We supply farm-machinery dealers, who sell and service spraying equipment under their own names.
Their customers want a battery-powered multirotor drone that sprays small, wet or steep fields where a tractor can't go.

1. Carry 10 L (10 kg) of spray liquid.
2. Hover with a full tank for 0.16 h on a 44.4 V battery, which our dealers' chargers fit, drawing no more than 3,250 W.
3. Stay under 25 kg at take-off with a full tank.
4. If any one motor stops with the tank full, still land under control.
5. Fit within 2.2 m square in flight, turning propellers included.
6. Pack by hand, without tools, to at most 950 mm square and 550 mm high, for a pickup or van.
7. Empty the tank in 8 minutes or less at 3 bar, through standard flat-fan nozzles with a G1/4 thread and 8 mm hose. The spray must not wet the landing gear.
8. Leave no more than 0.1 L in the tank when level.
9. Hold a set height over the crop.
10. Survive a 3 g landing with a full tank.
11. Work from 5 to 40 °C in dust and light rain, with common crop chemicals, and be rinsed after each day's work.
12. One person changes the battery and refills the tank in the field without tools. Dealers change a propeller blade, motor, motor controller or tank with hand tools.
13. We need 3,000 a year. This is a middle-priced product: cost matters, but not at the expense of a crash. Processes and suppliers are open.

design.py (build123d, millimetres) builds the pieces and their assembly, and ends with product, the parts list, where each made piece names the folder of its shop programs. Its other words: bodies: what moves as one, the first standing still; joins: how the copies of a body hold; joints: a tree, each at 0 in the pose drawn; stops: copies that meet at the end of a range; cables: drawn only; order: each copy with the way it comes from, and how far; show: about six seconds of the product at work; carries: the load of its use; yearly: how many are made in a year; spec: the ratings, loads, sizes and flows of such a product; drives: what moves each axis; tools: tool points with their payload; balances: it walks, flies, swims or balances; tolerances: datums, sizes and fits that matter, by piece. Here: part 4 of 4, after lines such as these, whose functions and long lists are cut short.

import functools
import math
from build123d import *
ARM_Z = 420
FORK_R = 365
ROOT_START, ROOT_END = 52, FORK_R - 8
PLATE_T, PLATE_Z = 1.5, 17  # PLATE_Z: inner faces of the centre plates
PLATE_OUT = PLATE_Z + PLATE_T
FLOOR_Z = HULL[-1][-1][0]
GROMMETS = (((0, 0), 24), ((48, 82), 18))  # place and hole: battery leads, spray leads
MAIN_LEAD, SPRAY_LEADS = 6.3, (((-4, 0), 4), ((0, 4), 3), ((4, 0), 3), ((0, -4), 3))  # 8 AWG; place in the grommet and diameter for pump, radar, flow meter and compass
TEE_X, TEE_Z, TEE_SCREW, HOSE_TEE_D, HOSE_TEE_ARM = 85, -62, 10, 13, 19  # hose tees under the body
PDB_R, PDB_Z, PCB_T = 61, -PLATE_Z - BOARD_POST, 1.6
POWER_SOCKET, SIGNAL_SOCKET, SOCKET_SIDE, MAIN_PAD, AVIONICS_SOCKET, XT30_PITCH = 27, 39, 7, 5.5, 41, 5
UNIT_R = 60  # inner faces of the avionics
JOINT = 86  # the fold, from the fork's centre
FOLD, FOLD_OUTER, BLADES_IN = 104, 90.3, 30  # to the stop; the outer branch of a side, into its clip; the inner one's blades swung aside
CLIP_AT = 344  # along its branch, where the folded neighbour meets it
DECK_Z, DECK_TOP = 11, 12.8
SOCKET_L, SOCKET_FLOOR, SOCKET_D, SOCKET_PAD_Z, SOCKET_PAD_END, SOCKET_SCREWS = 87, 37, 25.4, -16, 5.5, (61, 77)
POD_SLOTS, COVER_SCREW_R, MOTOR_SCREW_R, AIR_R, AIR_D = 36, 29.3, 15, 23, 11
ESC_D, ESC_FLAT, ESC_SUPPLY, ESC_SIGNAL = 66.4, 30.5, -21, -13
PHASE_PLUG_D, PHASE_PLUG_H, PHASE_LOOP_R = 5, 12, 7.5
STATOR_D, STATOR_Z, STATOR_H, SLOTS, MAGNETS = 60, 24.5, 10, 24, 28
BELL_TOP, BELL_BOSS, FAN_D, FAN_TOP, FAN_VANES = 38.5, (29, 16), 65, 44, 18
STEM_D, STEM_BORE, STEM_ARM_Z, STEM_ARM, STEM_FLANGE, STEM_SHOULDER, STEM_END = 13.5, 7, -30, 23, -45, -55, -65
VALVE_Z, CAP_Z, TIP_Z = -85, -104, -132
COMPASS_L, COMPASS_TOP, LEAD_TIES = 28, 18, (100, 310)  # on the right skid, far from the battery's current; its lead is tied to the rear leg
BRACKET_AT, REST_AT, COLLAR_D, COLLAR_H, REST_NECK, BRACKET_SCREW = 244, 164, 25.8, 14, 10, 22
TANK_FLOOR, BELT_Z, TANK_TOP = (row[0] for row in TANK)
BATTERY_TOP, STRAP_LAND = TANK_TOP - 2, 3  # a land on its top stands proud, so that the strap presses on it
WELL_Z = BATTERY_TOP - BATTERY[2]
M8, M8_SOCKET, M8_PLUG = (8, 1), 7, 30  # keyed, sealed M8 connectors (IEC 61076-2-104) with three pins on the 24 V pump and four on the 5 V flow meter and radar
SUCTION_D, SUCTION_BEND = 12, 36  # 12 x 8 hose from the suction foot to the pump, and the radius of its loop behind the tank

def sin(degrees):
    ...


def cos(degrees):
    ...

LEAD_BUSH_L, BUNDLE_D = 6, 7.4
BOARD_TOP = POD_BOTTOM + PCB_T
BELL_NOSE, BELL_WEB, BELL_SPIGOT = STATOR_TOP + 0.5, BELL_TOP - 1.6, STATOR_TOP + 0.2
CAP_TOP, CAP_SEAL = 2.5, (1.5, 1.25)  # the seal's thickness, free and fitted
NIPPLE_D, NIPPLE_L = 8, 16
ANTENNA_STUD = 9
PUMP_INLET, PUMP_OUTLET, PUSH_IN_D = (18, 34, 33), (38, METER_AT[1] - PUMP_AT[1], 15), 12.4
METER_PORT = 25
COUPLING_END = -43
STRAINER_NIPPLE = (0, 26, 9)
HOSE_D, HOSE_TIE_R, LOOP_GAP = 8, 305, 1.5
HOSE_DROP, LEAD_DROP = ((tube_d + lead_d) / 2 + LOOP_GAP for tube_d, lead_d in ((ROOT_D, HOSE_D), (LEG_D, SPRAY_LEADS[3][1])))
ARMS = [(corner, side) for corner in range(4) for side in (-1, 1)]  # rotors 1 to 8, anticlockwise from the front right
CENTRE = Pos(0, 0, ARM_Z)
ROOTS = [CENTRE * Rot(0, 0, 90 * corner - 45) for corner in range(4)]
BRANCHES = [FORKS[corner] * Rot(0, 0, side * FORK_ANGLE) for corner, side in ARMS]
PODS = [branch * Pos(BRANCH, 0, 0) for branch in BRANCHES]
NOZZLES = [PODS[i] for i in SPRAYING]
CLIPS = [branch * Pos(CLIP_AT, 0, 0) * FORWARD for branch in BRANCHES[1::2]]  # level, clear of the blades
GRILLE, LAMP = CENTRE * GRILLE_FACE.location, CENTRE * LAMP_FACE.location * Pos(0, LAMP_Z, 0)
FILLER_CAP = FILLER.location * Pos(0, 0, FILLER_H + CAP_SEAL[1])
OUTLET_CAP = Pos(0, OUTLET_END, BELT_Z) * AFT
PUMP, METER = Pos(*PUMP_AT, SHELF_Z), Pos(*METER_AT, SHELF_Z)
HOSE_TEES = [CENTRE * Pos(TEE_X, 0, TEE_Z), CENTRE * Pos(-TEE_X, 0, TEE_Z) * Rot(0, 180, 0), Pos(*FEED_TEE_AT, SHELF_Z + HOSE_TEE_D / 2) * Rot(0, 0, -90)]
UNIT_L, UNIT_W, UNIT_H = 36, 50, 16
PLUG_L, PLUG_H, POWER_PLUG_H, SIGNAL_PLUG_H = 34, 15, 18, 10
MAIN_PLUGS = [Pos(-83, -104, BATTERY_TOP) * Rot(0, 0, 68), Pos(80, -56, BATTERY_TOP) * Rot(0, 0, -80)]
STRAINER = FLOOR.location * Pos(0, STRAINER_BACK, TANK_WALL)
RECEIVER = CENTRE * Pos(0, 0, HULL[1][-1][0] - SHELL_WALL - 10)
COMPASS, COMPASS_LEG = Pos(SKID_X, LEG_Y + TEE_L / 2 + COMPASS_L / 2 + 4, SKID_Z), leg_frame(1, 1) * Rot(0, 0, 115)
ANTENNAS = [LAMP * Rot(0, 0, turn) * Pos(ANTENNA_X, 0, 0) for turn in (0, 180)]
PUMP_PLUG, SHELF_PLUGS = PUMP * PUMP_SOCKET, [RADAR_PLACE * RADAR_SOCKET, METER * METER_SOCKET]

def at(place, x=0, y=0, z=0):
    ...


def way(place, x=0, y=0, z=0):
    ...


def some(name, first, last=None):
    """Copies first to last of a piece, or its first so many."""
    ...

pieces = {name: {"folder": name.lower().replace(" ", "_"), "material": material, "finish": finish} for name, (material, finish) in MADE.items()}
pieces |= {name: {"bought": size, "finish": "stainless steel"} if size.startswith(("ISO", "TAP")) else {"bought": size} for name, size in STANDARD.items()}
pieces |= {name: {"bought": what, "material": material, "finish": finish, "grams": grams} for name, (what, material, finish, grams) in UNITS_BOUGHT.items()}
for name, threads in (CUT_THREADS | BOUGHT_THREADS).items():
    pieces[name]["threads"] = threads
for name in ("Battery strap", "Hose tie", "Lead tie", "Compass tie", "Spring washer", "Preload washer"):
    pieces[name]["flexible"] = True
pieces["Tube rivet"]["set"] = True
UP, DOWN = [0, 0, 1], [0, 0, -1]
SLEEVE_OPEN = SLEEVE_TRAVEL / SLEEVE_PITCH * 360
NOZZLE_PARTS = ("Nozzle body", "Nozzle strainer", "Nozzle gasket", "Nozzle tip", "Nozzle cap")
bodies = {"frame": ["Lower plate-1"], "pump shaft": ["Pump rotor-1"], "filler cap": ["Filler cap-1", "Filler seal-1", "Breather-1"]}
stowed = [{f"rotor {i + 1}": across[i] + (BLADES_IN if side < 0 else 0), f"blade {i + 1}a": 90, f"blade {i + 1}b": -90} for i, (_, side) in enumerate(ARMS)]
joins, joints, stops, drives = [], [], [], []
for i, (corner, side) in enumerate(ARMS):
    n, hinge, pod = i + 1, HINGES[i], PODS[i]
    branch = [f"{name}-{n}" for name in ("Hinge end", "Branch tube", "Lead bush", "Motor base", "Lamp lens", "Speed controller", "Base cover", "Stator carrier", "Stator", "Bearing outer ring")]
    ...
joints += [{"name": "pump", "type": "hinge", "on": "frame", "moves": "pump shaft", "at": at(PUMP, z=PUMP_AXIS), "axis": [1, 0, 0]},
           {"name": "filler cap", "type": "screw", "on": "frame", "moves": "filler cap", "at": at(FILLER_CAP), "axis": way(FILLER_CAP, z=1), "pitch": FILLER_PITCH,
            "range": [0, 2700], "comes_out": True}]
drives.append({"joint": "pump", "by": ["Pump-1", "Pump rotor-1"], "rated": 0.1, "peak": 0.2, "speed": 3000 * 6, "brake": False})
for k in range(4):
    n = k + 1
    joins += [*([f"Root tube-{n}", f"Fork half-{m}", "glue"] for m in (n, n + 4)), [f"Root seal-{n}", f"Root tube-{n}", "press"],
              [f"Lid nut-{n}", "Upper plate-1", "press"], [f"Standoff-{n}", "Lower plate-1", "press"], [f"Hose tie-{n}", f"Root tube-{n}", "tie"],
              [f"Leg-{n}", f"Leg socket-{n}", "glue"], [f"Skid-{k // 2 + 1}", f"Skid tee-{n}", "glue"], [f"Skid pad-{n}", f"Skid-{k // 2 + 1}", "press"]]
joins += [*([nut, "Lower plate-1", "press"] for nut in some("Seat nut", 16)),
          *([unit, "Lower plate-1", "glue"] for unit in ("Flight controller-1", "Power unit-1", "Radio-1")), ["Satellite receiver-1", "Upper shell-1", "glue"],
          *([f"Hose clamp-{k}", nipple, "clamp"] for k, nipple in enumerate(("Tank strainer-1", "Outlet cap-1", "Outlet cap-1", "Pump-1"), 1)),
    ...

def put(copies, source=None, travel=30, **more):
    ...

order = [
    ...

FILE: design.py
    *(put([f"{name}-{n}" for name in NOZZLE_PARTS], DOWN, 15) for n in range(1, 5)), put(some("Hose tie", 4), in_place="tied"),
    *(put(f"Stowage clip-{k + 1}", way(place, z=-1), 40) for k, place in enumerate(CLIPS)),
    *(put(copies, UP, 18) for copies in (some("Fan", 8), some("Propeller hub", 8), some("Hub screw", 16), some("Blade bush", 16), some("Spring washer", 16), some("Blade washer", 16),
                                         some("Blade CCW", 8) + some("Blade CW", 8), some("Blade washer", 17, 32), some("Clamp plate", 8), some("Blade bolt", 16))),
    put("Battery-1", path=[[0, 0, TANK_TOP - WELL_Z + 1], [0, -260, 0]]), put("Battery strap-1", in_place="wound"), put(["Anti-spark plug-1", "Return plug-1"], UP, 10)]


def lead(d, finish, *stations):
    """A cable or hose through stations of (body, place, point[, direction]); without a direction it heads from the station before to the one after."""
    points, through = [Vector(at(place, *point)) for _, place, point, *_ in stations], []
    for i, (body, place, point, *heading) in enumerate(stations):
        heading = way(place, *heading[0]) if heading else way(Pos(), *((points[i] - points[i - 1]).normalized() + (points[i + 1] - points[i]).normalized()))
        if through and Vector(heading).get_angle(Vector(through[-1][2])) > 60:  # a station in the middle keeps a tight bend round
            chord = points[i] - points[i - 1]
            middle = points[i] - chord / 2 + (Vector(through[-1][2]) - Vector(heading)) * chord.length / 6.8
            through.append([body, at(Pos(middle)), way(Pos(), *chord)])
        through.append([body, at(place, *point), heading])
    return {"d": d, "finish": finish, "through": through}


def on(place, *points, body="frame"):
    """Stations in one place's coordinates: (x, y, z) or ((x, y, z), direction)."""
    return [(body, place, *(point if len(point) == 2 else (point,))) for point in points]


RED, SHEATH, ORANGE, GREY, HOSE = "#c8281e plastic", "black rubber", "#f0a028 plastic", "#9a9a9a plastic", "#e9e6dc plastic"
WORLD, OUT, IN, FRONT, BACK = Pos(), (1, 0, 0), (-1, 0, 0), (0, -1, 0), (0, 1, 0)


def arm_wire(i, d, finish, clock, start, *ends):
    """From its plug through root tube, fork, fold and branch to the controller. The waves in both tubes are the slack that the fold takes up."""
    (corner, side), body = ARMS[i], f"branch {i + 1}"

    def strand(x, y, z, twist=0):
        return (x, y + 2.2 * cos(clock + twist), z + 2.2 * sin(clock + twist)), OUT

    return lead(d, finish, *on(ROOTS[corner], ((start[0], side * SOCKET_SIDE, PDB_Z + start[1]), UP), strand(ROOT_START + 4, side * 5, 0),
                               *(strand(110 + 36 * n, side * 5, 6.5 * (-1) ** n) for n in range(6)), strand(FORK_R - 22, side * 5, 0)),
                *on(BRANCHES[i], strand(28, -side, 0), strand(JOINT - 12, -side * 2.5, 0)),
                *on(BRANCHES[i], strand(JOINT + 12, -side * 2.5, 0), *(strand(JOINT + 48 + 32 * n, 0, 5 * (-1) ** n, 22.5 * (n + 1)) for n in range(8)), body=body),
                *on(PODS[i], strand(-SOCKET_FLOOR - LEAD_BUSH_L - 2, 0, 0, 180), strand(1 - SOCKET_FLOOR, 0, 0, 180), *ends, body=body))


def spray_hose(i, first, *past_clip):
    """From a tee under the body, through the tie on the root tube, to a nozzle."""
    (corner, side), body = ARMS[i], f"branch {i + 1}"
    return lead(HOSE_D, HOSE, *first, *on(ROOTS[corner], ((HOSE_TIE_R, 0, -HOSE_DROP), OUT), (FORK_R - 5, side * 6, -29)),
                *on(BRANCHES[i], *past_clip, body=body), *on(PODS[i], ((COUPLING_END - 45, 0, STEM_ARM_Z), OUT), ((COUPLING_END, 0, STEM_ARM_Z), OUT), body=body))


def outside_lead(k, first, *last):
    """From the avionics down through the lower plate and way k of the spray grommet."""
    (gx, gy), ((x, y), d) = GROMMETS[1][0], SPRAY_LEADS[k]
    return lead(d, SHEATH, *on(CENTRE, *first, (10 + x, 42, y - 27), (30 + x + y / 2, 68 + y / 2 - x / 2, y - 30), *(((gx + x, gy + y, FLOOR_Z + z), DOWN) for z in (4, -4))),
                *last)


# Supply rails
#   44.4 V: battery, 73 A in hover and 145 A at peak, through the anti-spark plug (the main switch) and 8 AWG silicone leads to the distribution board.
#           From there 18 A through a 30 A fuse to each 25 A speed controller (1.5 mm2, XT30 at both ends) and 3 A to the power unit (XT30).
#   24 V, 3 A: power unit to the pump; the flight controller sets the pulse width by the flow meter.
#   5 V, 3 A: power unit to the flight controller, which feeds radio, satellite receiver, compass, status lamp, radar and flow meter.
#   12 V, 0.2 A and 3.3 V, 0.05 A: made on each speed controller for its gate drivers, processor and arm lights.
# Drivers and inputs
#   Rotors 1 to 8: the speed controller in the pod, three phase leads with bullet plugs; it senses the rotor by its back voltage. Each fan turns with its rotor; there are no brakes.
#   Throttle and telemetry: flight controller, ten-core lead to the distribution board, three-core lead (JST XH at both ends) along each arm. Without throttle the drives stop.
#   Pump: the power unit's 24 V output, two-core lead through the spray grommet to a three-pin M8 plug, which fits neither 5 V socket.
#   Flow meter (pulse input) and radar (serial port): flight controller, a lead each through the spray grommet to a four-pin M8 plug.
#   Compass: flight controller, a lead through the spray grommet and down the right rear leg. The battery's current puts under 3 uT across it in hover.
#   Satellite receiver, radio and status lamp: flight controller, a lead each inside the body. A coaxial lead runs from the radio to each antenna.
PDB_UNDER, UNIT_Z = ARM_Z + PDB_Z - PCB_T, 8 - PLATE_Z
cables = [
    lead(MAIN_LEAD, RED, *on(WORLD, ((-MAIN_PAD, 0, PDB_UNDER), DOWN), ((-MAIN_PAD, 0, ARM_Z + FLOOR_Z - 2), DOWN), (-15, -16, 331), (-52, -54, 307)), *on(MAIN_PLUGS[0], ((PLUG_L / 2, 0, 7), IN))),
    lead(MAIN_LEAD, ORANGE, *on(MAIN_PLUGS[0], ((-6, -6.5, 9), (0.5, -1, 0.3))), *on(WORLD, (-15, -112, 314), ((44, -100, BATTERY_TOP), (0.7, 0, -1)))),
    lead(MAIN_LEAD, SHEATH, *on(WORLD, ((MAIN_PAD, 0, PDB_UNDER), DOWN), ((MAIN_PAD, 0, ARM_Z + FLOOR_Z - 2), DOWN), (18, -4, 330), (58, -12, 308)), *on(MAIN_PLUGS[1], ((-PLUG_L / 2, 0, 6), OUT))),
    lead(MAIN_LEAD, SHEATH, *on(MAIN_PLUGS[1], ((PLUG_L / 2, 0, 6), OUT)), *on(WORLD, ((72, -108, 305), (-0.9, -0.45, 0.2)), ((36, -114, BATTERY_TOP), (-0.7, 0.1, -0.6)))),
    *(lead(2.5, finish, *on(CENTRE, ((AVIONICS_SOCKET, y, PDB_Z + POWER_PLUG_H), UP), ((UNIT_R, y, UNIT_Z), OUT))) for finish, y in ((RED, XT30_PITCH / 2), (SHEATH, -XT30_PITCH / 2))),
    lead(3, GREY, *on(CENTRE, ((0, -AVIONICS_SOCKET, PDB_Z + 7), UP), ((0, -AVIONICS_SOCKET, -PLATE_OUT - 3), UP), ((0, -UNIT_R, UNIT_Z), FRONT))),
    *(lead(2.5, SHEATH, *on(CENTRE, ((x * 10, -70, UNIT_H - PLATE_Z), UP), ((x * 13, -57, 11), (x * 0.3, 1, 0)), (x * 29, -29, 11), ((x * 57, -13, 11), (x, 0.3, 0)),
                            ((x * 70, -10, UNIT_H - PLATE_Z), DOWN))) for x in (1, -1)),
    lead(2.5, SHEATH, *on(RECEIVER, ((0, 24, 4), BACK)), *on(CENTRE, ((0, 38, 13), DOWN), ((0, 26, 2), FRONT), ((0, -UNIT_R, UNIT_Z + 5.5), FRONT))),  # its loop lets the lid lift
    lead(2.5, SHEATH, *on(LAMP, ((0, 0, -16), DOWN)), *on(CENTRE, (-10, 58, -27), (-8, 32, -22), (-5, 0, -8), ((-7, -UNIT_R, UNIT_Z + 3), FRONT))),
    *(lead(2, SHEATH, *on(place, ((0, 0, -ANTENNA_STUD), DOWN)), *on(CENTRE, *route, ((-UNIT_R, y, UNIT_Z), IN)))
      for place, route, y in zip(ANTENNAS, ([(-24, 64, -28), (-27, 28, -21)], [(4, 67, -23), (-16, 46, -22), (-25, 21, -19)]), (14, 7))),
    outside_lead(0, [((UNIT_R, 10, UNIT_Z + 4), IN), ((28, 7, 0), IN), ((7, 22, -12), (-0.3, 1, -0.9))],
             *on(WORLD, (56, 108, 328), (66, 176, 282), (34, 228, 268), (-50, 252, 280)), *on(PUMP_PLUG, ((0, 0, M8_PLUG), DOWN))),
    outside_lead(1, [((10, -UNIT_R, UNIT_Z + 4), BACK), (7, 0, -13)],
             *on(WORLD, (72, 106, 326), (138, 136, 272), (158, 178, 222), (138, 230, 170)), *on(SHELF_PLUGS[0], ((0, 0, 70), DOWN), ((0, 0, M8_PLUG), DOWN))),
    outside_lead(2, [((14, -UNIT_R, UNIT_Z + 4), BACK), (11, 0, -13)],
             *on(WORLD, (78, 100, 327), (143, 130, 274), (158, 180, 238), (126, 238, 238), (62, 264, 252)), *on(SHELF_PLUGS[1], ((0, 0, M8_PLUG), DOWN))),
    outside_lead(3, [((6, -UNIT_R, UNIT_Z + 4), BACK), (1, 0, -16)], *on(WORLD, (64, 74, 338), (106, 63, 326)),
             *on(COMPASS_LEG, *(((LEAD_DROP + (0 if z in LEAD_TIES else 3), 0, z), DOWN) for z in (LEAD_TIES[1], BRACKET_AT, REST_AT, LEAD_TIES[0]))),
             *on(COMPASS, ((0, -8, COMPASS_TOP), DOWN)))]
for i in range(8):
    side_x, side_z, phase_z, body = ESC_SUPPLY - 2.6, BOARD_TOP + POWER_PLUG_H - 3, BOARD_TOP + PHASE_PLUG_H - 2, f"branch {i + 1}"
    cables += [arm_wire(i, 3, RED, 150, (POWER_SOCKET + XT30_PITCH / 2, POWER_PLUG_H), ((side_x, XT30_PITCH / 2, side_z), OUT)),
               arm_wire(i, 3, SHEATH, 30, (POWER_SOCKET - XT30_PITCH / 2, POWER_PLUG_H), ((side_x, -XT30_PITCH / 2, side_z), OUT)),
               arm_wire(i, 2, GREY, -90, (SIGNAL_SOCKET, SIGNAL_PLUG_H), ((ESC_SUPPLY, 0, side_z + 5), OUT), ((ESC_SIGNAL, 0, BOARD_TOP + SIGNAL_PLUG_H), DOWN))]
    # Each motor lead makes one loop from its plug to the air hole above it: the slack lets the controller be lowered out of the base and unplugged
    for turn in (-90, 0, 90):
        rim, loop = PHASE_PLUG_D / 2, PHASE_LOOP_R
        cables.append(lead(2.5, SHEATH, *on(PODS[i] * Rot(Z=turn), ((AIR_R, rim, phase_z), BACK), ((AIR_R - loop, rim + loop, phase_z), IN), ((AIR_R - 2 * loop, rim, phase_z), FRONT),
                                            ((16, -7, phase_z + 2.5), (1, 0, 0.5)), ((AIR_R, -3, DECK_TOP), UP), ((AIR_R, -3, STATOR_Z - 1.8), UP), body=body)))

# The liquid runs from the strainer through pump, flow meter and three tees to the four nozzles.
cables += [
    lead(SUCTION_D, HOSE, *on(STRAINER, (STRAINER_NIPPLE, BACK)), *on(OUTLET_CAP, ((0, 0, -NIPPLE_L), UP))),
    lead(SUCTION_D, HOSE, *on(OUTLET_CAP, ((0, 0, CAP_TOP + NIPPLE_L), UP)),
         *on(PUMP * Pos(*PUMP_INLET), ((2 * SUCTION_BEND, 0, 0), BACK), ((SUCTION_BEND, SUCTION_BEND, 0), IN), ((0, 0, 0), FRONT))),
    lead(HOSE_D, HOSE, *on(PUMP, (PUMP_OUTLET, OUT)), *on(METER, ((-METER_PORT, 0, HOSE_TEE_D / 2), OUT))),
    lead(HOSE_D, HOSE, *on(METER, ((METER_PORT, 0, HOSE_TEE_D / 2), OUT)), *on(HOSE_TEES[2], ((0, -HOSE_TEE_ARM, 0), BACK))),
    lead(HOSE_D, HOSE, *on(HOSE_TEES[2], ((0, HOSE_TEE_ARM, 0), BACK)), *on(WORLD, (150, 244, 183), (170, 180, 200), (175, 122, 250), (122, 86, 325)), *on(HOSE_TEES[0], ((0, HOSE_TEE_ARM, 0), FRONT))),
    lead(HOSE_D, HOSE, *on(HOSE_TEES[2], ((HOSE_TEE_ARM, 0, 0), OUT)), *on(WORLD, ((88, 220, 208), (-0.1, 0, 1)), (40, 224, 244), (-90, 224, 250), (-148, 182, 256), (-128, 104, 312)),
         *on(HOSE_TEES[1], ((0, HOSE_TEE_ARM, 0), FRONT))),
    spray_hose(1, [*on(HOSE_TEES[0], ((0, -HOSE_TEE_ARM, 0), FRONT)), *on(WORLD, (94, -68, 354), (140, -130, 378))], (150, 0, -38), ((CLIP_AT - 24, 0, STEM_ARM_Z), OUT)),
    spray_hose(2, [*on(HOSE_TEES[0], ((HOSE_TEE_ARM, 0, 0), OUT)), *on(WORLD, (146, 28, 362), (166, 120, 384))], (150, 0, -52), (250, 0, -56)),
    spray_hose(5, [*on(HOSE_TEES[1], ((HOSE_TEE_ARM, 0, 0), OUT)), *on(WORLD, (-146, 28, 362), (-166, 120, 384))], (150, 0, -38), ((CLIP_AT - 24, 0, STEM_ARM_Z), OUT)),
    spray_hose(6, [*on(HOSE_TEES[1], ((0, -HOSE_TEE_ARM, 0), FRONT)), *on(WORLD, (-90, -70, 338), (-136, -128, 362))], (150, 0, -38), (260, 0, -34))]

spun = {f"rotor {i + 1}": (-1 if i % 2 else 1) * 1800 for i in range(8)}
unlocked = {f"sleeve {i + 1}": SLEEVE_OPEN for i in range(8)}
packed = {joint: angle + spun.get(joint, 0) for i in range(8) for joint, angle in stowed[i].items()}
show = [{"move": {**spun, "pump": 1800}, "seconds": 3, "steady": True}, {"move": unlocked | packed, "seconds": 1},
        {"move": {f"fold {i + 1}": FOLD for i in range(0, 8, 2)}, "seconds": 1.1}, {"move": {f"fold {i + 1}": FOLD_OUTER for i in range(1, 8, 2)}, "seconds": 1.1}]
product = {
    "name": "Eight-rotor crop sprayer, 10 L",
    "yearly": 3000,
    "pieces": pieces,
    "bodies": bodies,
    "joins": joins,
    "joints": joints,
    "stops": stops,
    "drives": drives,
    "tools": [{"on": "Tank-1", "at": [0, 0, BELT_Z], "payload_kg": 10}],
    "balances": True,
    "cables": cables,
    "order": order,
    "tolerances": {"Bell": {"features": [{"at": [0, 0, (BELL_NOSE + FAN_TOP) / 2], "size": "H7"}]}},  # the shaft's press fit
    "carries": [{"on": ["Tank-1"], "newtons": 100}],
    "show": show,
    "spec": {"grams": 12500, "size": [None, None, 482], "volts": 44.4, "watts": 3250, "run_hours": 0.16,  # 8.8 kg and a battery of 3.7 kg
             # The tank is vented and bears only the head of its liquid; the nozzles work at 3 bar; each rotor lifts 5.1 kg at most
             "loads": [{"in": "Tank-1", "bar": 0.03}, {"in": "Nozzle stem-1", "bar": 3}, {"on": "Motor base-1", "newtons": 50, "way": UP}],
             # Hoses join these passages: filler to strainer, through the outlet cap, and coupling to tip
             "flows": [{"of": "water", "bar": 0.03, "in": at(FILLER_CAP, z=-8), "out": at(STRAINER, z=7), "bore": 4},
                       {"of": "water", "bar": 0.03, "in": at(OUTLET_CAP, z=2 - NIPPLE_L), "out": at(OUTLET_CAP, z=NIPPLE_L), "bore": 4},
                       {"of": "water", "bar": 3, "in": at(NOZZLES[0], COUPLING_END + 2, 0, STEM_ARM_Z), "out": at(NOZZLES[0], z=TIP_Z + 6), "bore": 4}]},
}
